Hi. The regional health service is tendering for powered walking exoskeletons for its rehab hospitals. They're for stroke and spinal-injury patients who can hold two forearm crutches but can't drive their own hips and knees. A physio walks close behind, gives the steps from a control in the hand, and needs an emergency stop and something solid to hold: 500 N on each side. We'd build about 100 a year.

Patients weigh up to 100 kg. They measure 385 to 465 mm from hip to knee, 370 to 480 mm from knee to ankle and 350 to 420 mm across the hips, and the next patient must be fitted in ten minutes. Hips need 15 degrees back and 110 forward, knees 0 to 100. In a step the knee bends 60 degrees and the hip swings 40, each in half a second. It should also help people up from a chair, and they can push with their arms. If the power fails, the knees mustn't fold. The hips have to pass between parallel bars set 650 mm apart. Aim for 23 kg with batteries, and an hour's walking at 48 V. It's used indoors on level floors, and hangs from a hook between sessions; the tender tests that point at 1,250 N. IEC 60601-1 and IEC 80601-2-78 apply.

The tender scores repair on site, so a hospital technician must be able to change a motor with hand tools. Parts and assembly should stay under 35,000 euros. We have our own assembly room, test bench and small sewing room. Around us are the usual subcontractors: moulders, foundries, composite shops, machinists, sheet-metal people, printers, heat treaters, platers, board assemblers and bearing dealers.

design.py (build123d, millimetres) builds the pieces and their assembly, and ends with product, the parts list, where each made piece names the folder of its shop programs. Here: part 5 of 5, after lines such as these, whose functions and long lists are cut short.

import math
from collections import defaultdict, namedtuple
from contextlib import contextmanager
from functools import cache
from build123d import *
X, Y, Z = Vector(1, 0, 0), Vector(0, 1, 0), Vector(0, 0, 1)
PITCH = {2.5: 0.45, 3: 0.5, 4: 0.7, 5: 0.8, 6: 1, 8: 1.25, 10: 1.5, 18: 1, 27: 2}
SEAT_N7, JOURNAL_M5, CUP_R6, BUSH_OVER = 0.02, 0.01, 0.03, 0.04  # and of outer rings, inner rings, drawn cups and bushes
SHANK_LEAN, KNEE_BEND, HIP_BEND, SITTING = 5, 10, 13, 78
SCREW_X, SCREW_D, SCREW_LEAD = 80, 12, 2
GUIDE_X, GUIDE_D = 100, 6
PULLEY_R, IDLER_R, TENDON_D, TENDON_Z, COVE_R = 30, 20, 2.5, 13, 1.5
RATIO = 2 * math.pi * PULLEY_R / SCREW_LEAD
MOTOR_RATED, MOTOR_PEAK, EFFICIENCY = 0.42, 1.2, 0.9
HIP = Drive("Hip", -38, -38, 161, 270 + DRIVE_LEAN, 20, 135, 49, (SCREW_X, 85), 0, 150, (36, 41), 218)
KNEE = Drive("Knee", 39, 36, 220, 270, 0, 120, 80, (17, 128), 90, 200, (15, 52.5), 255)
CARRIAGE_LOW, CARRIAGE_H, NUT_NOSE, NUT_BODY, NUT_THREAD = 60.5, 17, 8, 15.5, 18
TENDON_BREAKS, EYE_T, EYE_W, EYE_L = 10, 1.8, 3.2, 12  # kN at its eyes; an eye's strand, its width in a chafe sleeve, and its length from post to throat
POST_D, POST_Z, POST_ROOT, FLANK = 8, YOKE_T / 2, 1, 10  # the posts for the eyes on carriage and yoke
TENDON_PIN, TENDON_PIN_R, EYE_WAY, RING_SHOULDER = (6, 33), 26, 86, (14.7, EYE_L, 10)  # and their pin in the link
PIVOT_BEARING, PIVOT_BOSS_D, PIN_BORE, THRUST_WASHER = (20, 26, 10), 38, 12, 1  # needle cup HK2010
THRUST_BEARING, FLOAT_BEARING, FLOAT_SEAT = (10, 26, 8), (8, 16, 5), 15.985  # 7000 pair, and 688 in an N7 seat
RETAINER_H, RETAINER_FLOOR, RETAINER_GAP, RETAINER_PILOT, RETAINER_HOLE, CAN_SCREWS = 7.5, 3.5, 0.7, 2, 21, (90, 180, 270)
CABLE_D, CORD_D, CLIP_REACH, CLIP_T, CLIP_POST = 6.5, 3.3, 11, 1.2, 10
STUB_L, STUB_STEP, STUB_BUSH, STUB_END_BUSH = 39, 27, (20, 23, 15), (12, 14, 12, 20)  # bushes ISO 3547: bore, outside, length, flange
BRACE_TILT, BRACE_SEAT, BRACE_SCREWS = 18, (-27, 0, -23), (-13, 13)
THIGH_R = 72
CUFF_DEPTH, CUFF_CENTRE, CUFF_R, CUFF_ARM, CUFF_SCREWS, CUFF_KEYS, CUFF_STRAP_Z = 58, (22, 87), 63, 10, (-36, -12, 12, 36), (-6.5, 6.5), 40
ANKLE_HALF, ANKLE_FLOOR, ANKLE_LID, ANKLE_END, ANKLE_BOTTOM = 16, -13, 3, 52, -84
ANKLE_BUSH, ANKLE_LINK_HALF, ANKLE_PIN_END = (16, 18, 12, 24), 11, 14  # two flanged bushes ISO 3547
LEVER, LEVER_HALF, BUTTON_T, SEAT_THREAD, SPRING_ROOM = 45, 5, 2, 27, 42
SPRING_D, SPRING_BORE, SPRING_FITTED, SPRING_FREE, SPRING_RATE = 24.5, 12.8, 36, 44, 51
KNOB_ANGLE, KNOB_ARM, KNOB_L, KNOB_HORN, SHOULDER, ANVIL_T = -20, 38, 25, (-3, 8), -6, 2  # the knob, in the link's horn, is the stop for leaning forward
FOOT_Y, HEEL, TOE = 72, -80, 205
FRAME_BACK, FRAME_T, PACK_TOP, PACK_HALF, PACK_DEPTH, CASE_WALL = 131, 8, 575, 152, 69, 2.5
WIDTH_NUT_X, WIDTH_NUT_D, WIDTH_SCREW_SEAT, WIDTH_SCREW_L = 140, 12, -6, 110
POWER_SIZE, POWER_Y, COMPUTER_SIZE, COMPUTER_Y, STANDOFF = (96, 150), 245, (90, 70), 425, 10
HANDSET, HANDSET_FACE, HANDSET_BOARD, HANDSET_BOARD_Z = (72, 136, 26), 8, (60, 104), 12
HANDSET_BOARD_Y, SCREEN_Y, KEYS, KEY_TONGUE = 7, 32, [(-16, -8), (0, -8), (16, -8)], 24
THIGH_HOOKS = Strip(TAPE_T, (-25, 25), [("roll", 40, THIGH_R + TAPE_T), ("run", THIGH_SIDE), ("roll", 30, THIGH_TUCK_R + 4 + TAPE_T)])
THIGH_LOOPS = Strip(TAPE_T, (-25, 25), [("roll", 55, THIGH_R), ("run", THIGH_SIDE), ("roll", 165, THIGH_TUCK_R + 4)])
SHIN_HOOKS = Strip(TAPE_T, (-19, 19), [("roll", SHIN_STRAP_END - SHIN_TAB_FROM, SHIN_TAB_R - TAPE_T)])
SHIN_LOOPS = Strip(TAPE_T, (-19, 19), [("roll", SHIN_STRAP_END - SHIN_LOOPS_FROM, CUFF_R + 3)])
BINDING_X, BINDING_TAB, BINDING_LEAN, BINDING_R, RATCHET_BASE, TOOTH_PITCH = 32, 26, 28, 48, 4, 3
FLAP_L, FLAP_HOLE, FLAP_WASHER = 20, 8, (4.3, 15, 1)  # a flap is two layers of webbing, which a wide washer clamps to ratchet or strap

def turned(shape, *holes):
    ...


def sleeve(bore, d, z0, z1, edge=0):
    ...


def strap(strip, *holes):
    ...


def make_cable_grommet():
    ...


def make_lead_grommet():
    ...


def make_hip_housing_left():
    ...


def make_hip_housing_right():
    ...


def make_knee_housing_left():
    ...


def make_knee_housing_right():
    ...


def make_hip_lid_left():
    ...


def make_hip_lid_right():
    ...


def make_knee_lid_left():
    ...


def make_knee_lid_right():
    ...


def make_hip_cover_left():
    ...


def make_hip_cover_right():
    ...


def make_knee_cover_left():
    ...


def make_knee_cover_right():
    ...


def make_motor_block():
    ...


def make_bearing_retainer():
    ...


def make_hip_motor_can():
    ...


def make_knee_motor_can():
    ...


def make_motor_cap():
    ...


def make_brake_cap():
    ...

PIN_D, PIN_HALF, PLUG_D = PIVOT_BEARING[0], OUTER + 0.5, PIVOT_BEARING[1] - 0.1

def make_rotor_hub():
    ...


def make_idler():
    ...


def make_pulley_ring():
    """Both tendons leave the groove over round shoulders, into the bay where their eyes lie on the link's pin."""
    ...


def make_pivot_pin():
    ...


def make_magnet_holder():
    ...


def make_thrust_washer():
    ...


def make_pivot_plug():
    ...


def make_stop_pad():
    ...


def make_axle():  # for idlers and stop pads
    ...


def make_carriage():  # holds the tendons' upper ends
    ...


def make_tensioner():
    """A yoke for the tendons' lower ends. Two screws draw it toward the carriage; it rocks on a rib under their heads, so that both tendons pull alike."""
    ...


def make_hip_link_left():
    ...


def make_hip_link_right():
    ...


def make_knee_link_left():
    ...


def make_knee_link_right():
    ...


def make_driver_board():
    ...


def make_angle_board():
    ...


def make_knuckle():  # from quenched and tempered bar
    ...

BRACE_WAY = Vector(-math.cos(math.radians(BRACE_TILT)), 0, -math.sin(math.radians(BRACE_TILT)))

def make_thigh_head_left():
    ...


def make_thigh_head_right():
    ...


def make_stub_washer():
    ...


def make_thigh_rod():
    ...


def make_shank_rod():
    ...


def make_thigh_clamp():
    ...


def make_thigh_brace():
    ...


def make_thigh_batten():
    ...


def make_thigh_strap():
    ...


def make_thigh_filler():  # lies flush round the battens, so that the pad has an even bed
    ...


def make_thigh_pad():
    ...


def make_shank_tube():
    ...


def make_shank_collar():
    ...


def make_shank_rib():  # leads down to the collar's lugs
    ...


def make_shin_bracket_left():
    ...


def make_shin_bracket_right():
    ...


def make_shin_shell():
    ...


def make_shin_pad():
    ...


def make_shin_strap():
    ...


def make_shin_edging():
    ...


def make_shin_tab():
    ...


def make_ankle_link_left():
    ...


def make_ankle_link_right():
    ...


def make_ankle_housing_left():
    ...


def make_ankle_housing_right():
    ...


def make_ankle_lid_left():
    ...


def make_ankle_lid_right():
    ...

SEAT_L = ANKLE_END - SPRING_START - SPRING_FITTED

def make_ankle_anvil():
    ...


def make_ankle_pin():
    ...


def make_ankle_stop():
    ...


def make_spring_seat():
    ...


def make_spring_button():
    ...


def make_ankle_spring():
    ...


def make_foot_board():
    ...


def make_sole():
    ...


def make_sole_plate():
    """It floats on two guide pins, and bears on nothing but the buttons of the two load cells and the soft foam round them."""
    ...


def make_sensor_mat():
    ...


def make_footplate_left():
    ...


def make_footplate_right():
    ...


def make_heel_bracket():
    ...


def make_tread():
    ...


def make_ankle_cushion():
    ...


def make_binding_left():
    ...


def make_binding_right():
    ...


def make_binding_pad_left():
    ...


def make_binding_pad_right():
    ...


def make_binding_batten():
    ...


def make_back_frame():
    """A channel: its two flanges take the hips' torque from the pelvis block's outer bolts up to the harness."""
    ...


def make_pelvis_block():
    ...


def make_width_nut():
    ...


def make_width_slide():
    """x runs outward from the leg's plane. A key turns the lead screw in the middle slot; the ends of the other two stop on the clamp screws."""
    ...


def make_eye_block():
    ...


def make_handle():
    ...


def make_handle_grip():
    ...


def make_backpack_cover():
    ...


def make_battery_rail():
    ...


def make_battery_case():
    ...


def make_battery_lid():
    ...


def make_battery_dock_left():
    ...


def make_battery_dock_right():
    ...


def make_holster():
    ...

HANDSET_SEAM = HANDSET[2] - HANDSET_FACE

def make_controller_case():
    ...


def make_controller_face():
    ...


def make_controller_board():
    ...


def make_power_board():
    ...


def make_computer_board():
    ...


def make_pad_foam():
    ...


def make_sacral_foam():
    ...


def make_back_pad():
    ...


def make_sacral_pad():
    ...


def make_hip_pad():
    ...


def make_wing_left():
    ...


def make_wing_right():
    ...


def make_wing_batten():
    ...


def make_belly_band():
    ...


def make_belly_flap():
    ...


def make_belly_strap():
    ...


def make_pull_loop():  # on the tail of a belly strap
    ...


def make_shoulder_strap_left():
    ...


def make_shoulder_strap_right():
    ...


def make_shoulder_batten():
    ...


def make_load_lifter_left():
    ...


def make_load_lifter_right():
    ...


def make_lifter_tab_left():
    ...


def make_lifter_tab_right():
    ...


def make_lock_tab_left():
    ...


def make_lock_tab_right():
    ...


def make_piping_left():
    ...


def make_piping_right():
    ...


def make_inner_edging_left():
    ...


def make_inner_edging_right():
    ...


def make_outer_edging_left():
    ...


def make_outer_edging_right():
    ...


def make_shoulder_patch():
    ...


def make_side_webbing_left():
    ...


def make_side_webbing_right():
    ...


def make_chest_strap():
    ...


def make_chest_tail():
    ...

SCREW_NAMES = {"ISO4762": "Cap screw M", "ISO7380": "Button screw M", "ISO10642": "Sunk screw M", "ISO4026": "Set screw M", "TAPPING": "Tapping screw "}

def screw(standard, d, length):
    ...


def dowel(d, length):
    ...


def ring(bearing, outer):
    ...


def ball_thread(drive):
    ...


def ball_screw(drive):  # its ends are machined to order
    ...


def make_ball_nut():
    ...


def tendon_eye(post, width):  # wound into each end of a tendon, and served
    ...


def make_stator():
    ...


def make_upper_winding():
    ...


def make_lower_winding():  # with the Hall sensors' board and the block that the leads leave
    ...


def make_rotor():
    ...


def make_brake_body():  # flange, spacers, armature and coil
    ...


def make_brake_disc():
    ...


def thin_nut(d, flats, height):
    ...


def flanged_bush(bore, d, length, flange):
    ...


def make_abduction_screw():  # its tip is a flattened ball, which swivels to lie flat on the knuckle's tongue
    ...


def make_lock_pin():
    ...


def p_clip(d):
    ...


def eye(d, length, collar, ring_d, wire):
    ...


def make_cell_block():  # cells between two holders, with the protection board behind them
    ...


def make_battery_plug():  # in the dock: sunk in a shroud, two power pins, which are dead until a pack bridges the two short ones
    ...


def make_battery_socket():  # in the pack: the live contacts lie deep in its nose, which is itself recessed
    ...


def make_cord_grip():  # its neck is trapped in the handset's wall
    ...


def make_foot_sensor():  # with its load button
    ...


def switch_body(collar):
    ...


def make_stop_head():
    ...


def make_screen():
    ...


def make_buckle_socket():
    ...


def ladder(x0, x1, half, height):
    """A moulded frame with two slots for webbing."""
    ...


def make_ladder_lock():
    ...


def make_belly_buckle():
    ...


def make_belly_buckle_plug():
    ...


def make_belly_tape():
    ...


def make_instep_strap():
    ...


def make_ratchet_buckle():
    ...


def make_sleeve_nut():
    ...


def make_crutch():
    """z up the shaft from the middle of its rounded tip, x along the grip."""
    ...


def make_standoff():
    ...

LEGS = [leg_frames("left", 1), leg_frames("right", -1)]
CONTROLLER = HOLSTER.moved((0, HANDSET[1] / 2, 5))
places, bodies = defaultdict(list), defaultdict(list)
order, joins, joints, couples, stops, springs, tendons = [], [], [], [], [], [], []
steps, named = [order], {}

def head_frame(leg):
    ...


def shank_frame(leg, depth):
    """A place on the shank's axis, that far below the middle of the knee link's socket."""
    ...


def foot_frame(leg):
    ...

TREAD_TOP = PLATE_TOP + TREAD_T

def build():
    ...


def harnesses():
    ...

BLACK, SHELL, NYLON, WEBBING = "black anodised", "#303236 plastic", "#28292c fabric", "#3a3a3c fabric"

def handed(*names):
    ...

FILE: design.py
MADE = [("aluminium 7075-T6", BLACK, handed("Hip housing", "Knee housing", "Hip lid", "Knee lid", "Hip link", "Knee link", "Ankle link", "Thigh head", "Shin bracket", "Ankle housing",
                                            "Ankle lid", "Footplate") + ["Pelvis block", "Width slide", "Motor block", "Thigh clamp", "Shank collar", "Shank tube",
                                                                         "Eye block", "Spring seat", "Thigh brace", "Back frame", "Sole plate", "Wing batten", "Shoulder batten",
                                                                         "Thigh batten", "Binding batten"]),
        ("aluminium 7075-T6", "aluminium", ["Carriage", "Rotor hub", "Idler", "Pulley ring", "Bearing retainer", "Magnet holder", "Spring button"]),
        ("brass C360", "brass", ["Width nut"]),
        ("aluminium 6061-T6", BLACK, ["Hip motor can", "Knee motor can", "Motor cap", "Brake cap", "Shin shell"]),
        ("aluminium 6061-T4", BLACK, ["Handle"]),
        ("aluminium 5052-H32", BLACK, ["Heel bracket"]),
        ("alloy steel 42CrMo4", "blackened steel", ["Knuckle", "Thigh rod", "Shank rod", "Tensioner"]),
        ("bearing steel 100Cr6", "blackened steel", ["Axle", "Ankle stop", "Pivot pin", "Ankle anvil"]),
        ("stainless steel 303", "stainless steel", ["Ankle pin", "Stub washer"]),
        ("acetal (POM)", "black plastic", ["Battery rail", "Thrust washer"]),
        ("ABS", SHELL, ["Pivot plug"]),
        ("PA12", SHELL, handed("Hip cover", "Knee cover", "Battery dock") + ["Backpack cover", "Battery case", "Battery lid", "Holster", "Controller case", "Controller face", "Shank rib"]),
        ("rubber NBR", "black rubber", ["Sole", "Tread", "Ankle cushion", "Cable grommet", "Lead grommet", "Handle grip"]),
        ("TPU", "black rubber", ["Stop pad"]),
        ("foam", "grey foam", ["Pad foam", "Sacral foam", "Sensor mat"]),
        ("fabric", NYLON, handed("Wing", "Shoulder strap", "Binding", "Binding pad") + ["Back pad", "Sacral pad", "Hip pad", "Belly band", "Belly flap", "Shin pad", "Thigh strap",
                                                                                         "Thigh filler", "Thigh pad"]),
        ("fabric", WEBBING, handed("Side webbing", "Load lifter", "Lifter tab", "Lock tab", "Inner edging", "Outer edging") + [
            "Belly strap", "Chest strap", "Chest tail", "Shin strap", "Shin edging", "Shin tab", "Pull loop", "Shoulder patch"]),
        ("fabric", "#a3202c fabric", handed("Piping")),
        ("FR4", "green", ["Driver board", "Angle board", "Foot board", "Power board", "Computer board", "Controller board"])]


def thread(male, d, pitch, z0, z1):
    return {"male": male, "d": d, "pitch": pitch, "from": [0, 0, z0], "to": [0, 0, z1]}


def unit(name, material, finish, grams, *threads, **more):
    return {"bought": name, "material": material, "finish": finish, "grams": grams, **({"threads": threads} if threads else {}), **more}


def pieces():
    table = {name: {"folder": name.lower().replace(" ", "_"), "material": material, "finish": finish} for material, finish, names in MADE for name in names}
    table["Spring seat"]["threads"] = [thread(True, SEAT_THREAD, PITCH[SEAT_THREAD], 0, SEAT_L)]
    for name in handed("Ankle housing"):
        table[name]["threads"] = [{"male": False, "d": SEAT_THREAD, "pitch": PITCH[SEAT_THREAD], "from": [side * ANKLE_END, -LEVER, 0], "to": [side * SPRING_ROOM, -LEVER, 0]} for side in (1, -1)]
    for name in places:
        for standard, start in {**SCREW_NAMES, "ISO2338": "Dowel "}.items():
            if name.startswith(start):
                table[name] = {"bought": f"{standard} {name.split()[-1]}"}
    for name, size in {"Abduction pin": "ISO2338 10x32", "Locknut": "ISO4035 M10x1", "Knob nut": "ISO4035 M8", "Washer M8": "ISO7089 M8", "Insert M4": "INSERT M4x8"}.items():
        table[name] = {"bought": size}
    for part, grams in (("outer", 13), ("inner", 6)):
        table[f"Tail bearing {part} ring"] = {"bought": "BEARING 688"}
        table[f"Thrust bearing {part} ring"] = unit("angular contact ball bearing 7000, 10 x 26 x 8, matched pair", "bearing steel", "ground steel", grams)
    for drive, grams in ((HIP, 205), (KNEE, 200)):
        low, high = ball_thread(drive)
        name = f"ball screw and nut {SCREW_D} x {SCREW_LEAD}, thread {high - low} long, nut with M18 x 1 nose and spanner flats, 4.7 kN static"
        table[f"{drive.name} ball screw"] = unit(name, "bearing steel", "bright steel", grams, thread(True, SCREW_D, SCREW_LEAD, low, high), thread(True, 10, 1, -1 - RETAINER_PILOT, 7))
        table[f"{drive.name} ball nut"] = unit(name, "bearing steel", "grey steel", 30, thread(False, SCREW_D, SCREW_LEAD, -NUT_NOSE, NUT_BODY), thread(True, NUT_THREAD, 1, -NUT_NOSE, 0))
        table[f"{drive.name} guide rod"] = unit(f"hardened ground shaft {GUIDE_D} h6 x {drive.top - drive.under}", "bearing steel", "ground steel", 42)
    motor = "frameless torque motor 50 x 14, bore 26, 0.42 N m, Hall sensors, 48 V"
    brake = "spring-applied brake 1 N m, 24 V 7 W, released at 48 V, bore 8, 46 x 28, flange"
    tendon = f"endless-wound HMPE SK99 fibre tendon {TENDON_D} mm, heat-set, proof-loaded, {TENDON_BREAKS} kN"
    button, switch = "emergency stop button 16 mm, 30 mm head, twist release, 2 NC, 5 A", "latching push switch 16 mm, 1 NO, 60 V 2 A"
    return table | {
        "Stator": unit(motor, "laminated silicon steel", "steel", 69), "Rotor": unit(motor, "steel ring with neodymium magnets", "nickel", 49),
        "Upper winding": unit(motor, "copper, potted", "copper", 21), "Lower winding": unit(motor, "copper, potted", "copper", 24),
        "Brake body": unit(brake, "mild steel S235", "zinc steel", 210), "Brake disc": unit(brake, "steel hub, aluminium disc with linings", "black linings", 13),
        "Tendon end": unit(f"{tendon}, its eye for a post of {POST_D}", "fabric", "grey fabric", 0.7),
        "Tendon eye": unit(f"{tendon}, its sleeved eye for a pin of {TENDON_PIN[0]}", "fabric", "grey fabric", 0.7),
        "Tendon pin": unit(f"hardened ground shaft {TENDON_PIN[0]} h6 x {TENDON_PIN[1]}", "bearing steel", "ground steel", 7),
        "Pivot magnet": unit("disc magnet 6 x 3, NdFeB N35H, diametrically magnetised", "neodymium magnet", "nickel", 0.6),
        "Abduction screw": unit("ball-ended thrust screw M10 x 12, headless, flattened ball, locking patch, 12 kN", "alloy steel", "blackened steel", 5, thread(True, 10, 1.5, 1.2, 12)),
        "Cap screw M6x110": unit(f"socket head cap screw M6 x {WIDTH_SCREW_L}, fully threaded, class 12.9", "alloy steel", "blackened steel", 22, thread(True, 6, 1, -WIDTH_SCREW_L, -3)),
        "Pivot bearing": unit("drawn cup needle bearing HK2010, 20 x 26 x 10, 8.2 kN static", "bearing steel", "bright steel", 12),
        "Needle bearing": unit("full-complement drawn cup needle bearing HN0810, 8 x 12 x 10, 8.6 kN static", "bearing steel", "bright steel", 3.5),
        "Guide bush": unit("wrapped composite bush 6 x 8 x 10", "steel, bronze and PTFE", "bronze", 1.6),
        "Stub end bush": unit("flanged composite bush 12 x 14 x 12", "steel, bronze and PTFE", "bronze", 4.6),
        "Abduction bush": unit("wrapped composite bush 10 x 12 x 15", "steel, bronze and PTFE", "bronze", 3.8),
        "Stub bush": unit("wrapped composite bush 20 x 23 x 15", "steel, bronze and PTFE", "bronze", 11),
        "Spring pin": unit("spring pin ISO 8752 4 x 30", "spring steel", "blackened steel", 1.8),
        "Lock pin": unit("detent pin 6 x 35 with button head, stainless, 17 kN double shear", "stainless steel", "stainless steel", 16),
        "Hanging eye": unit("eye bolt DIN580 M8, 140 kg, stainless A2", "stainless steel", "stainless steel", 47, thread(True, 8, 1.25, -13, 0)),
        "Ankle knob": unit("eye screw M8 x 25, class 10.9, zinc plated", "alloy steel", "zinc steel", 32, thread(True, 8, 1.25, -KNOB_L, 0)),
        "Ankle bush": unit("flanged composite bush 16 x 18 x 12", "steel, bronze and PTFE", "bronze", 6.3),
        "Ankle spring": unit(f"compression die spring ISO 10243 light, 25 x {SPRING_FREE}, free length {SPRING_FREE} mm, {SPRING_RATE} N/mm", "spring steel", "green paint", 42),
        "Foot sensor": unit("flat load cell 25 x 3 with load button, 2 kN, 2 mV/V, 1 kohm bridge, with leads", "stainless steel", "stainless steel", 10),
        "Cable clip": unit("nylon P-clip 6.5 mm, 10 wide, M4, black", "pa6", "black plastic", 0.7),
        "Cord clip": unit("nylon P-clip 3.3 mm, 10 wide, M4, black", "pa6", "black plastic", 0.5),
        "Cord grip": unit("strain relief bush with bend guard for 3.3 mm cord, 6 mm hole", "TPU", "black rubber", 0.7),
        "Clip post": unit("aluminium spacer 4.3 x 8 x 10", "aluminium", BLACK, 1),
        "Standoff": unit("hexagon standoff M3 x 10, male-female, brass", "brass", "brass", 2, thread(True, 3, 0.5, -6, 0), thread(False, 3, 0.5, STANDOFF, 3)),
        "Cell block": unit("lithium-ion block 13S1P 21700, 46.8 V 4.2 Ah 30 A, with protection board, fuse, thermistor and charge limiter for parallel use", "lithium-ion cells", "blue plastic", 950),
        "Battery plug": unit("blind-mate power plug, 2 shrouded power pins and 2 short signal pins, 80 V 30 A, with AWG14 and AWG26 leads", "pa6", "yellow plastic", 5),
        "Battery socket": unit("blind-mate power socket, 2 power and 2 signal contacts, touch-proof, 80 V 30 A, solder cups", "pa6", "yellow plastic", 5),
        "Stop button body": unit(button, "pa6", "yellow plastic", 10, thread(True, 16, 1, -9.5, -0.5)), "Stop button head": unit(button, "pa6", "red plastic", 6),
        "Main switch body": unit(switch, "stainless steel", "stainless steel", 12, thread(True, 16, 1, -9.5, -0.5)), "Main switch head": unit(switch, "pa6", "black plastic", 1),
        "Switch nut": unit("knurled ring nut M16x1 for panel switches, brass", "brass", "nickel", 2.7, thread(False, 16, 1, -CASE_WALL - 3, -CASE_WALL)),
        "Screen": unit("OLED display module 128 x 64, 1.54 inch, I2C, 3.3 V", "glass", "#10202c glass", 9),
        "Buckle socket": unit("sternum strap buckle for 20 mm webbing, acetal", "pom", "black plastic", 2.4),
        "Buckle plug": unit("sternum strap buckle for 20 mm webbing, acetal", "pom", "black plastic", 2),
        "Ladder lock": unit("ladder lock 25 mm, acetal, black", "pom", "black plastic", 4),
        "Belly buckle": unit("waist belt buckle for 30 mm webbing, adjustable on both sides, acetal", "pom", "black plastic", 4.2),
        "Belly buckle plug": unit("waist belt buckle for 30 mm webbing, adjustable on both sides, acetal", "pom", "black plastic", 3.8),
        "Hook tape": unit("hook tape, sew-on, 100 wide, 130 long", "fabric", WEBBING, 4),
        "Loop tape": unit("loop tape, sew-on, 100 wide, 130 long", "fabric", WEBBING, 4),
        "Thigh hook tape": unit("hook tape, sew-on, high shear, 50 wide, 140 long", "fabric", WEBBING, 2.2),
        "Thigh loop tape": unit("loop tape, sew-on, 50 wide, 335 long", "fabric", WEBBING, 5),
        "Shin hook tape": unit("hook tape, sew-on, high shear, 38 wide, 135 long", "fabric", WEBBING, 1.6),
        "Shin loop tape": unit("loop tape, sew-on, 38 wide, 170 long", "fabric", WEBBING, 2),
        "Binding washer": unit("mudguard washer 4.3 x 15 x 1, stainless A2", "stainless steel", "stainless steel", 1.3),
        "Instep strap": unit("toothed ladder strap 26 mm for ratchet buckles", "TPU", "black plastic", 8),
        "Ratchet buckle": unit("ratchet buckle for 26 mm binding strap", "pa6", "dark grey plastic", 22, thread(False, 4, 0.7, 0, RATCHET_BASE)),
        "Sleeve nut": unit("sleeve nut M4 with flat head 11, stainless", "stainless steel", "blackened steel", 1.5, thread(False, 4, 0.7, -2.8, 1.6)),
        "Crutch": unit("forearm crutch, aluminium, adjustable", "aluminium", "black paint", 560, prop=True)}


def drives():
    """At the joint: the motor's torque times the ratio of screw and pulley, less their losses. The peak pulls each of the two tendons with 1.7 kN."""
    return [{"joint": f"{leg.side} {drive.name.lower()}", "by": named[f"{leg.side} {drive.name.lower()}", "motor"], "rated": int(MOTOR_RATED * RATIO * EFFICIENCY),
             "peak": int(MOTOR_PEAK * RATIO * EFFICIENCY), "speed": drive.speed, "brake": drive is KNEE} for leg in LEGS for drive in (HIP, KNEE)]


def wearer():
    """Thigh, shank and foot of the heaviest wearer, 100 kg, where each leg carries them."""
    return [{"on": copy, "at": at, "payload_kg": kg} for leg in LEGS for copy, at, kg in (
        (named[leg.side, "footplate"], foot_frame(leg).point((BINDING_X, FOOT_Y, TREAD_TOP)), 1.4),
        (named[leg.side, "shell"], shank_frame(leg, CUFF_DEPTH).point(CUFF_CENTRE), 4.6),
        (named[leg.side, "brace"][0], head_frame(leg).point(Vector(BRACE_SEAT) + BRACE_WAY * THIGH_R), 10))]


def key_tongues():
    return [{"name": f"controller key {k}", "of": "Controller face-1", "box": [[x - 6, y - KEY_TONGUE + 3, HANDSET_SEAM], [x + 6, y + 6, HANDSET[2] + 2]],
             "at": CONTROLLER.point((x, y - KEY_TONGUE + 3, HANDSET[2] - 1)), "axis": CONTROLLER.spin(-X), "range": [0, 2]} for k, (x, y) in enumerate(KEYS, 1)]


def gait():
    stand, lift, reach, trail, sit = (0, 0, 0), (32, 58, 4), (22, -4, -5), (-19, 8, 9), (SITTING, SITTING, 0)
    poses = [(lift, stand, 0.6), (reach, trail, 0.6), (stand, lift, 0.7), (trail, reach, 0.6), (lift, stand, 0.7), (stand, stand, 0.5), (sit, sit, 1.2), (stand, stand, 1.2)]
    return [{"move": {f"{leg.side} {name}": angle for leg, pose in zip(LEGS, pair) for name, angle in zip(("hip", "knee", "ankle"), pose)}, "seconds": seconds}
            for *pair, seconds in poses]


def outward(parent):
    """The joints in the order of their tree."""
    return [found for entry in joints if entry["on"] == parent for found in (entry, *outward(entry["moves"]))]


def copies(name, shape):
    return [where * shape for where in places[name]]


if __name__ == "__main__":
    build()
    assembly = Compound(children=[
        *copies("Back frame", make_back_frame()),  # Back frame
        *copies("Pelvis block", make_pelvis_block()),  # Pelvis block
        *copies("Dowel 6x20", dowel(6, 20)),  # Dowel 6x20
        *copies("Eye block", make_eye_block()),  # Eye block
        *copies("Hanging eye", eye(8, 13, 20, 36, 8)),  # Hanging eye
        *copies("Handle", make_handle()),  # Handle
        *copies("Handle grip", make_handle_grip()),  # Handle grip
        *copies("Battery rail", make_battery_rail()),  # Battery rail
        *copies("Battery dock left", make_battery_dock_left()),  # Battery dock left
        *copies("Insert M4", turned(sleeve(4, 5, -8, 0))),  # Insert M4
        *copies("Battery socket", make_battery_socket()),  # Battery socket
        *copies("Clip post", turned(sleeve(4.3, 8, 0, CLIP_POST))),  # Clip post
        *copies("Cable clip", p_clip(CABLE_D)),  # Cable clip
        *copies("Battery dock right", make_battery_dock_right()),  # Battery dock right
        *copies("Cord clip", p_clip(CORD_D)),  # Cord clip
        *copies("Standoff", make_standoff()),  # Standoff
        *copies("Power board", make_power_board()),  # Power board
        *copies("Computer board", make_computer_board()),  # Computer board
        *copies("Hip housing left", make_hip_housing_left()),  # Hip housing left
        *copies("Pivot bearing", turned(sleeve(PIN_D + 0.03, PIVOT_BEARING[1], 0, PIVOT_BEARING[2], 0.4))),  # Pivot bearing
        *copies("Dowel 5x10", dowel(5, 10)),  # Dowel 5x10
        *copies("Carriage", make_carriage()),  # Carriage
        *copies("Guide bush", turned(sleeve(6.04, 8 + BUSH_OVER, 0, 10, 0.3))),  # Guide bush
        *copies("Tensioner", make_tensioner()),  # Tensioner
        *copies("Tendon end", tendon_eye(POST_D, EYE_T)),  # Tendon end
        *copies("Hip guide rod", dowel(GUIDE_D, HIP.top - HIP.under)),  # Hip guide rod
        *copies("Idler", make_idler()),  # Idler
        *copies("Needle bearing", turned(sleeve(8.03, 12, 0, 10, 0.4))),  # Needle bearing
        *copies("Motor block", make_motor_block()),  # Motor block
        *copies("Thrust bearing outer ring", ring(THRUST_BEARING, outer=True)),  # Thrust bearing outer ring
        *copies("Thrust bearing inner ring", ring(THRUST_BEARING, outer=False)),  # Thrust bearing inner ring
        *copies("Hip ball screw", ball_screw(HIP)),  # Hip ball screw
        *copies("Hip ball nut", make_ball_nut()),  # Hip ball nut
        *copies("Locknut", thin_nut(10, 16, 5)),  # Locknut
        *copies("Tail bearing outer ring", ring(FLOAT_BEARING, outer=True)),  # Tail bearing outer ring
        *copies("Tail bearing inner ring", ring(FLOAT_BEARING, outer=False)),  # Tail bearing inner ring
        *copies("Hip motor can", make_hip_motor_can()),  # Hip motor can
        *copies("Bearing retainer", make_bearing_retainer()),  # Bearing retainer
        *copies("Rotor hub", make_rotor_hub()),  # Rotor hub
        *copies("Stator", make_stator()),  # Stator
        *copies("Upper winding", make_upper_winding()),  # Upper winding
        *copies("Lower winding", make_lower_winding()),  # Lower winding
        *copies("Rotor", make_rotor()),  # Rotor
        *copies("Motor cap", make_motor_cap()),  # Motor cap
        *copies("Axle", make_axle()),  # Axle
        *copies("Stop pad", make_stop_pad()),  # Stop pad
        *copies("Hip link left", make_hip_link_left()),  # Hip link left
        *copies("Pivot pin", make_pivot_pin()),  # Pivot pin
        *copies("Magnet holder", make_magnet_holder()),  # Magnet holder
        *copies("Thrust washer", make_thrust_washer()),  # Thrust washer
        *copies("Pivot magnet", turned(sleeve(0, 6, 0, 3, 0.2))),  # Pivot magnet
        *copies("Dowel 4x30", dowel(4, 30)),  # Dowel 4x30
        *copies("Pulley ring", make_pulley_ring()),  # Pulley ring
        *copies("Tendon pin", turned(sleeve(0, TENDON_PIN[0], -TENDON_PIN[1] / 2, TENDON_PIN[1] / 2, 0.5))),  # Tendon pin
        *copies("Tendon eye", tendon_eye(TENDON_PIN[0], EYE_W)),  # Tendon eye
        *copies("Hip lid left", make_hip_lid_left()),  # Hip lid left
        *copies("Angle board", make_angle_board()),  # Angle board
        *copies("Driver board", make_driver_board()),  # Driver board
        *copies("Cable grommet", make_cable_grommet()),  # Cable grommet
        *copies("Width slide", make_width_slide()),  # Width slide
        *copies("Width nut", make_width_nut()),  # Width nut
        *copies("Dowel 4x14", dowel(4, 14)),  # Dowel 4x14
        *copies("Washer M8", turned(sleeve(8.4, 16, 0, 1.6))),  # Washer M8
        *copies("Thigh head left", make_thigh_head_left()),  # Thigh head left
        *copies("Stub bush", turned(sleeve(STUB_BUSH[0], STUB_BUSH[1] + BUSH_OVER, 0, STUB_BUSH[2], 0.3))),  # Stub bush
        *copies("Stub end bush", flanged_bush(*STUB_END_BUSH)),  # Stub end bush
        *copies("Knuckle", make_knuckle()),  # Knuckle
        *copies("Abduction bush", turned(sleeve(10.04, 12 + BUSH_OVER, 0, 15, 0.3))),  # Abduction bush
        *copies("Dowel 4x10", dowel(4, 10)),  # Dowel 4x10
        *copies("Stub washer", make_stub_washer()),  # Stub washer
        *copies("Lock pin", make_lock_pin()),  # Lock pin
        *copies("Thigh rod", make_thigh_rod()),  # Thigh rod
        *copies("Spring pin", turned(sleeve(2.4, 4.09, 0, 30, 0.3))),  # Spring pin
        *copies("Thigh brace", make_thigh_brace()),  # Thigh brace
        *copies("Abduction pin", dowel(10 + JOURNAL_M5, 32)),  # Abduction pin
        *copies("Abduction screw", make_abduction_screw()),  # Abduction screw
        *copies("Knee housing left", make_knee_housing_left()),  # Knee housing left
        *copies("Knee guide rod", dowel(GUIDE_D, KNEE.top - KNEE.under)),  # Knee guide rod
        *copies("Knee ball screw", ball_screw(KNEE)),  # Knee ball screw
        *copies("Knee ball nut", make_ball_nut()),  # Knee ball nut
        *copies("Knee motor can", make_knee_motor_can()),  # Knee motor can
        *copies("Brake cap", make_brake_cap()),  # Brake cap
        *copies("Brake body", make_brake_body()),  # Brake body
        *copies("Brake disc", make_brake_disc()),  # Brake disc
        *copies("Knee link left", make_knee_link_left()),  # Knee link left
        *copies("Knee lid left", make_knee_lid_left()),  # Knee lid left
        *copies("Lead grommet", make_lead_grommet()),  # Lead grommet
        *copies("Shank tube", make_shank_tube()),  # Shank tube
        *copies("Shin bracket left", make_shin_bracket_left()),  # Shin bracket left
        *copies("Shin shell", make_shin_shell()),  # Shin shell
        *copies("Shank collar", make_shank_collar()),  # Shank collar
        *copies("Shank rib", make_shank_rib()),  # Shank rib
        *copies("Thigh clamp", make_thigh_clamp()),  # Thigh clamp
        *copies("Ankle housing left", make_ankle_housing_left()),  # Ankle housing left
        *copies("Ankle link left", make_ankle_link_left()),  # Ankle link left
        *copies("Ankle bush", flanged_bush(*ANKLE_BUSH)),  # Ankle bush
        *copies("Ankle anvil", make_ankle_anvil()),  # Ankle anvil
        *copies("Shank rod", make_shank_rod()),  # Shank rod
        *copies("Ankle pin", make_ankle_pin()),  # Ankle pin
        *copies("Ankle stop", make_ankle_stop()),  # Ankle stop
        *copies("Spring button", make_spring_button()),  # Spring button
        *copies("Ankle spring", make_ankle_spring()),  # Ankle spring
        *copies("Spring seat", make_spring_seat()),  # Spring seat
        *copies("Ankle knob", eye(8, KNOB_L, 17, 28, 6.5)),  # Ankle knob
        *copies("Knob nut", thin_nut(8, 13, 4)),  # Knob nut
        *copies("Foot board", make_foot_board()),  # Foot board
        *copies("Ankle cushion", make_ankle_cushion()),  # Ankle cushion
        *copies("Footplate left", make_footplate_left()),  # Footplate left
        *copies("Heel bracket", make_heel_bracket()),  # Heel bracket
        *copies("Tread", make_tread()),  # Tread
        *copies("Sensor mat", make_sensor_mat()),  # Sensor mat
        *copies("Foot sensor", make_foot_sensor()),  # Foot sensor
        *copies("Sole plate", make_sole_plate()),  # Sole plate
        *copies("Dowel 4x8", dowel(4, 8)),  # Dowel 4x8
        *copies("Sole", make_sole()),  # Sole
        *copies("Hip housing right", make_hip_housing_right()),  # Hip housing right
        *copies("Hip link right", make_hip_link_right()),  # Hip link right
        *copies("Hip lid right", make_hip_lid_right()),  # Hip lid right
        *copies("Thigh head right", make_thigh_head_right()),  # Thigh head right
        *copies("Knee housing right", make_knee_housing_right()),  # Knee housing right
        *copies("Knee link right", make_knee_link_right()),  # Knee link right
        *copies("Knee lid right", make_knee_lid_right()),  # Knee lid right
        *copies("Shin bracket right", make_shin_bracket_right()),  # Shin bracket right
        *copies("Ankle housing right", make_ankle_housing_right()),  # Ankle housing right
        *copies("Ankle link right", make_ankle_link_right()),  # Ankle link right
        *copies("Footplate right", make_footplate_right()),  # Footplate right
        *copies("Ankle lid left", make_ankle_lid_left()),  # Ankle lid left
        *copies("Hip cover left", make_hip_cover_left()),  # Hip cover left
        *copies("Pivot plug", make_pivot_plug()),  # Pivot plug
        *copies("Hip pad", make_hip_pad()),  # Hip pad
        *copies("Knee cover left", make_knee_cover_left()),  # Knee cover left
        *copies("Thigh strap", make_thigh_strap()),  # Thigh strap
        *copies("Thigh batten", make_thigh_batten()),  # Thigh batten
        *copies("Thigh loop tape", strap(THIGH_LOOPS)),  # Thigh loop tape
        *copies("Thigh hook tape", strap(THIGH_HOOKS)),  # Thigh hook tape
        *copies("Thigh filler", make_thigh_filler()),  # Thigh filler
        *copies("Thigh pad", make_thigh_pad()),  # Thigh pad
        *copies("Shin loop tape", strap(SHIN_LOOPS)),  # Shin loop tape
        *copies("Shin hook tape", strap(SHIN_HOOKS)),  # Shin hook tape
        *copies("Shin pad", make_shin_pad()),  # Shin pad
        *copies("Shin strap", make_shin_strap()),  # Shin strap
        *copies("Shin edging", make_shin_edging()),  # Shin edging
        *copies("Shin tab", make_shin_tab()),  # Shin tab
        *copies("Binding right", make_binding_right()),  # Binding right
        *copies("Binding left", make_binding_left()),  # Binding left
        *copies("Binding pad right", make_binding_pad_right()),  # Binding pad right
        *copies("Binding pad left", make_binding_pad_left()),  # Binding pad left
        *copies("Binding batten", make_binding_batten()),  # Binding batten
        *copies("Instep strap", make_instep_strap()),  # Instep strap
        *copies("Ratchet buckle", make_ratchet_buckle()),  # Ratchet buckle
        *copies("Binding washer", turned(sleeve(*FLAP_WASHER[:2], 0, FLAP_WASHER[2]))),  # Binding washer
        *copies("Sleeve nut", make_sleeve_nut()),  # Sleeve nut
        *copies("Ankle lid right", make_ankle_lid_right()),  # Ankle lid right
        *copies("Hip cover right", make_hip_cover_right()),  # Hip cover right
        *copies("Knee cover right", make_knee_cover_right()),  # Knee cover right
        *copies("Backpack cover", make_backpack_cover()),  # Backpack cover
        *copies("Stop button body", switch_body(5)),  # Stop button body
        *copies("Stop button head", make_stop_head()),  # Stop button head
        *copies("Switch nut", turned(sleeve(16, 20, -CASE_WALL - 3, -CASE_WALL, 0.3))),  # Switch nut
        *copies("Main switch body", switch_body(2)),  # Main switch body
        *copies("Main switch head", turned(sleeve(0, 13, 2, 4, 0.5))),  # Main switch head
        *copies("Holster", make_holster()),  # Holster
        *copies("Controller case", make_controller_case()),  # Controller case
        *copies("Controller board", make_controller_board()),  # Controller board
        *copies("Screen", make_screen()),  # Screen
        *copies("Cord grip", make_cord_grip()),  # Cord grip
        *copies("Controller face", make_controller_face()),  # Controller face
        *copies("Battery case", make_battery_case()),  # Battery case
        *copies("Cell block", make_cell_block()),  # Cell block
        *copies("Battery plug", make_battery_plug()),  # Battery plug
        *copies("Battery lid", make_battery_lid()),  # Battery lid
        *copies("Pad foam", make_pad_foam()),  # Pad foam
        *copies("Back pad", make_back_pad()),  # Back pad
        *copies("Sacral foam", make_sacral_foam()),  # Sacral foam
        *copies("Sacral pad", make_sacral_pad()),  # Sacral pad
        *copies("Wing left", make_wing_left()),  # Wing left

        *copies("Shoulder strap left", make_shoulder_strap_left()),  # Shoulder strap left
        *copies("Wing batten", make_wing_batten()),  # Wing batten
        *copies("Shoulder batten", make_shoulder_batten()),  # Shoulder batten
        *copies("Piping left", make_piping_left()),  # Piping left
        *copies("Piping right", make_piping_right()),  # Piping right
        *copies("Inner edging left", make_inner_edging_left()),  # Inner edging left
        *copies("Inner edging right", make_inner_edging_right()),  # Inner edging right
        *copies("Outer edging left", make_outer_edging_left()),  # Outer edging left
        *copies("Outer edging right", make_outer_edging_right()),  # Outer edging right
        *copies("Shoulder patch", make_shoulder_patch()),  # Shoulder patch
        *copies("Load lifter left", make_load_lifter_left()),  # Load lifter left
        *copies("Load lifter right", make_load_lifter_right()),  # Load lifter right
        *copies("Lifter tab left", make_lifter_tab_left()),  # Lifter tab left
        *copies("Lifter tab right", make_lifter_tab_right()),  # Lifter tab right
        *copies("Lock tab left", make_lock_tab_left()),  # Lock tab left
        *copies("Lock tab right", make_lock_tab_right()),  # Lock tab right
        *copies("Side webbing left", make_side_webbing_left()),  # Side webbing left
        *copies("Ladder lock", make_ladder_lock()),  # Ladder lock
        *copies("Chest strap", make_chest_strap()),  # Chest strap
        *copies("Wing right", make_wing_right()),  # Wing right
        *copies("Shoulder strap right", make_shoulder_strap_right()),  # Shoulder strap right
        *copies("Side webbing right", make_side_webbing_right()),  # Side webbing right
        *copies("Buckle socket", make_buckle_socket()),  # Buckle socket
        *copies("Buckle plug", ladder(3, 21, 13, 7.5)),  # Buckle plug
        *copies("Chest tail", make_chest_tail()),  # Chest tail
        *copies("Belly band", make_belly_band()),  # Belly band
        *copies("Belly strap", make_belly_strap()),  # Belly strap
        *copies("Belly buckle", make_belly_buckle()),  # Belly buckle
        *copies("Belly buckle plug", make_belly_buckle_plug()),  # Belly buckle plug
        *copies("Belly flap", make_belly_flap()),  # Belly flap
        *copies("Pull loop", make_pull_loop()),  # Pull loop
        *copies("Loop tape", make_belly_tape()),  # Loop tape
        *copies("Hook tape", make_belly_tape()),  # Hook tape
        *copies("Crutch", make_crutch()),  # Crutch
        *copies("Sunk screw M3x10", screw("ISO10642", 3, 10)),  # Sunk screw M3x10
        *copies("Sunk screw M3x12", screw("ISO10642", 3, 12)),  # Sunk screw M3x12
        *copies("Sunk screw M4x8", screw("ISO10642", 4, 8)),  # Sunk screw M4x8
        *copies("Sunk screw M4x14", screw("ISO10642", 4, 14)),  # Sunk screw M4x14
        *copies("Sunk screw M6x20", screw("ISO10642", 6, 20)),  # Sunk screw M6x20
        *copies("Set screw M4x6", screw("ISO4026", 4, 6)),  # Set screw M4x6
        *copies("Set screw M4x8", screw("ISO4026", 4, 8)),  # Set screw M4x8
        *copies("Cap screw M3x35", screw("ISO4762", 3, 35)),  # Cap screw M3x35
        *copies("Cap screw M4x25", screw("ISO4762", 4, 25)),  # Cap screw M4x25
        *copies("Cap screw M4x35", screw("ISO4762", 4, 35)),  # Cap screw M4x35
        *copies("Cap screw M5x16", screw("ISO4762", 5, 16)),  # Cap screw M5x16
        *copies("Cap screw M5x25", screw("ISO4762", 5, 25)),  # Cap screw M5x25
        *copies("Cap screw M6x20", screw("ISO4762", 6, 20)),  # Cap screw M6x20
        *copies("Cap screw M6x110", screw("ISO4762", 6, WIDTH_SCREW_L)),  # Cap screw M6x110
        *copies("Cap screw M8x25", screw("ISO4762", 8, 25)),  # Cap screw M8x25
        *copies("Button screw M3x6", screw("ISO7380", 3, 6)),  # Button screw M3x6
        *copies("Button screw M3x12", screw("ISO7380", 3, 12)),  # Button screw M3x12
        *copies("Button screw M4x8", screw("ISO7380", 4, 8)),  # Button screw M4x8
        *copies("Button screw M4x10", screw("ISO7380", 4, 10)),  # Button screw M4x10
        *copies("Button screw M4x20", screw("ISO7380", 4, 20)),  # Button screw M4x20
        *copies("Button screw M5x8", screw("ISO7380", 5, 8)),  # Button screw M5x8
        *copies("Button screw M5x10", screw("ISO7380", 5, 10)),  # Button screw M5x10
        *copies("Button screw M5x16", screw("ISO7380", 5, 16)),  # Button screw M5x16
        *copies("Button screw M5x20", screw("ISO7380", 5, 20)),  # Button screw M5x20
        *copies("Tapping screw 2.9x9.5", screw("TAPPING", 2.9, 9.5)),  # Tapping screw 2.9x9.5
        *copies("Tapping screw 2.9x13", screw("TAPPING", 2.9, 13)),  # Tapping screw 2.9x13
    ])

    product = {
        "name": "Powered lower-limb walking exoskeleton",
        "yearly": 100,
        "pieces": pieces(),
        "bodies": bodies,
        "joins": joins,  # every thread in metal, with locknuts, ball nuts, tensioners and spring seats, is set in removable threadlocker, which isn't listed
        "joints": outward("torso"),
        "stops": stops,
        "couples": couples,
        "springs": springs,
        "limbs": key_tongues(),
        "drives": drives(),
        "tools": wearer(),
        # Rails: 48 V, 30 A peak from two packs, each with a 20 A fuse; the motor rail is that supply behind a solid-state switch, with a 7.5 A fuse for each drive;
        # each dock has a switch of its own, which only a seated pack turns on, through the interlock pins: an empty dock is dead;
        # 12 V, 0.5 A from the power board's converter, behind the main switch; 3.3 V from a regulator on each board.
        # Motors (4.4 A, 12.6 A peak), Hall sensors and thermistors: the driver board on their housing, by their own leads.
        # Brakes: the knee driver's low-side switch on the motor rail, behind a 1 A fuse, with a 12 V gate driver. Angle sensors and foot boards: the drivers' two sensor ports.
        # Drivers: a leg cable to each knee and a hip lead to each hip, with motor rail, 12 V, SAFE and CAN from the power board.
        # Stop button: one contact clears the latch that holds the motor rail on; the other cuts SAFE, the supply of all gate drivers and brake switches.
        # Either one makes the motors go dead, the knees lock and the hips go free. The computer reads both, and releasing the button starts nothing. There is no fan.
        "cables": tendons,
        "harnesses": harnesses(),
        "order": order,
        "show": gait(),
        "balances": True,  # it walks, but the wearer keeps the balance with the crutches; empty, it sits on a chair or hangs by its eye
        "beside": ["Crutch-1", "Crutch-2"],  # in the wearer's hands
        "carries": [{"on": [f"Footplate {leg.side}-1" for leg in LEGS], "newtons": 1000}],
        "spec": {"grams": 23000 + 2 * 560, "volts": 48, "run_hours": 1,  # the robot with its batteries, and two crutches
                 "loads": [{"on": "Thigh brace-1", "newtons": 780, "way": Y}, {"on": "Shin shell-1", "newtons": 810, "way": -Y},  # at the drives' peak torque
                           {"on": "Handle-1", "newtons": 500, "way": Z}, {"on": "Hanging eye-1", "newtons": 1250, "way": Z}]},
    }
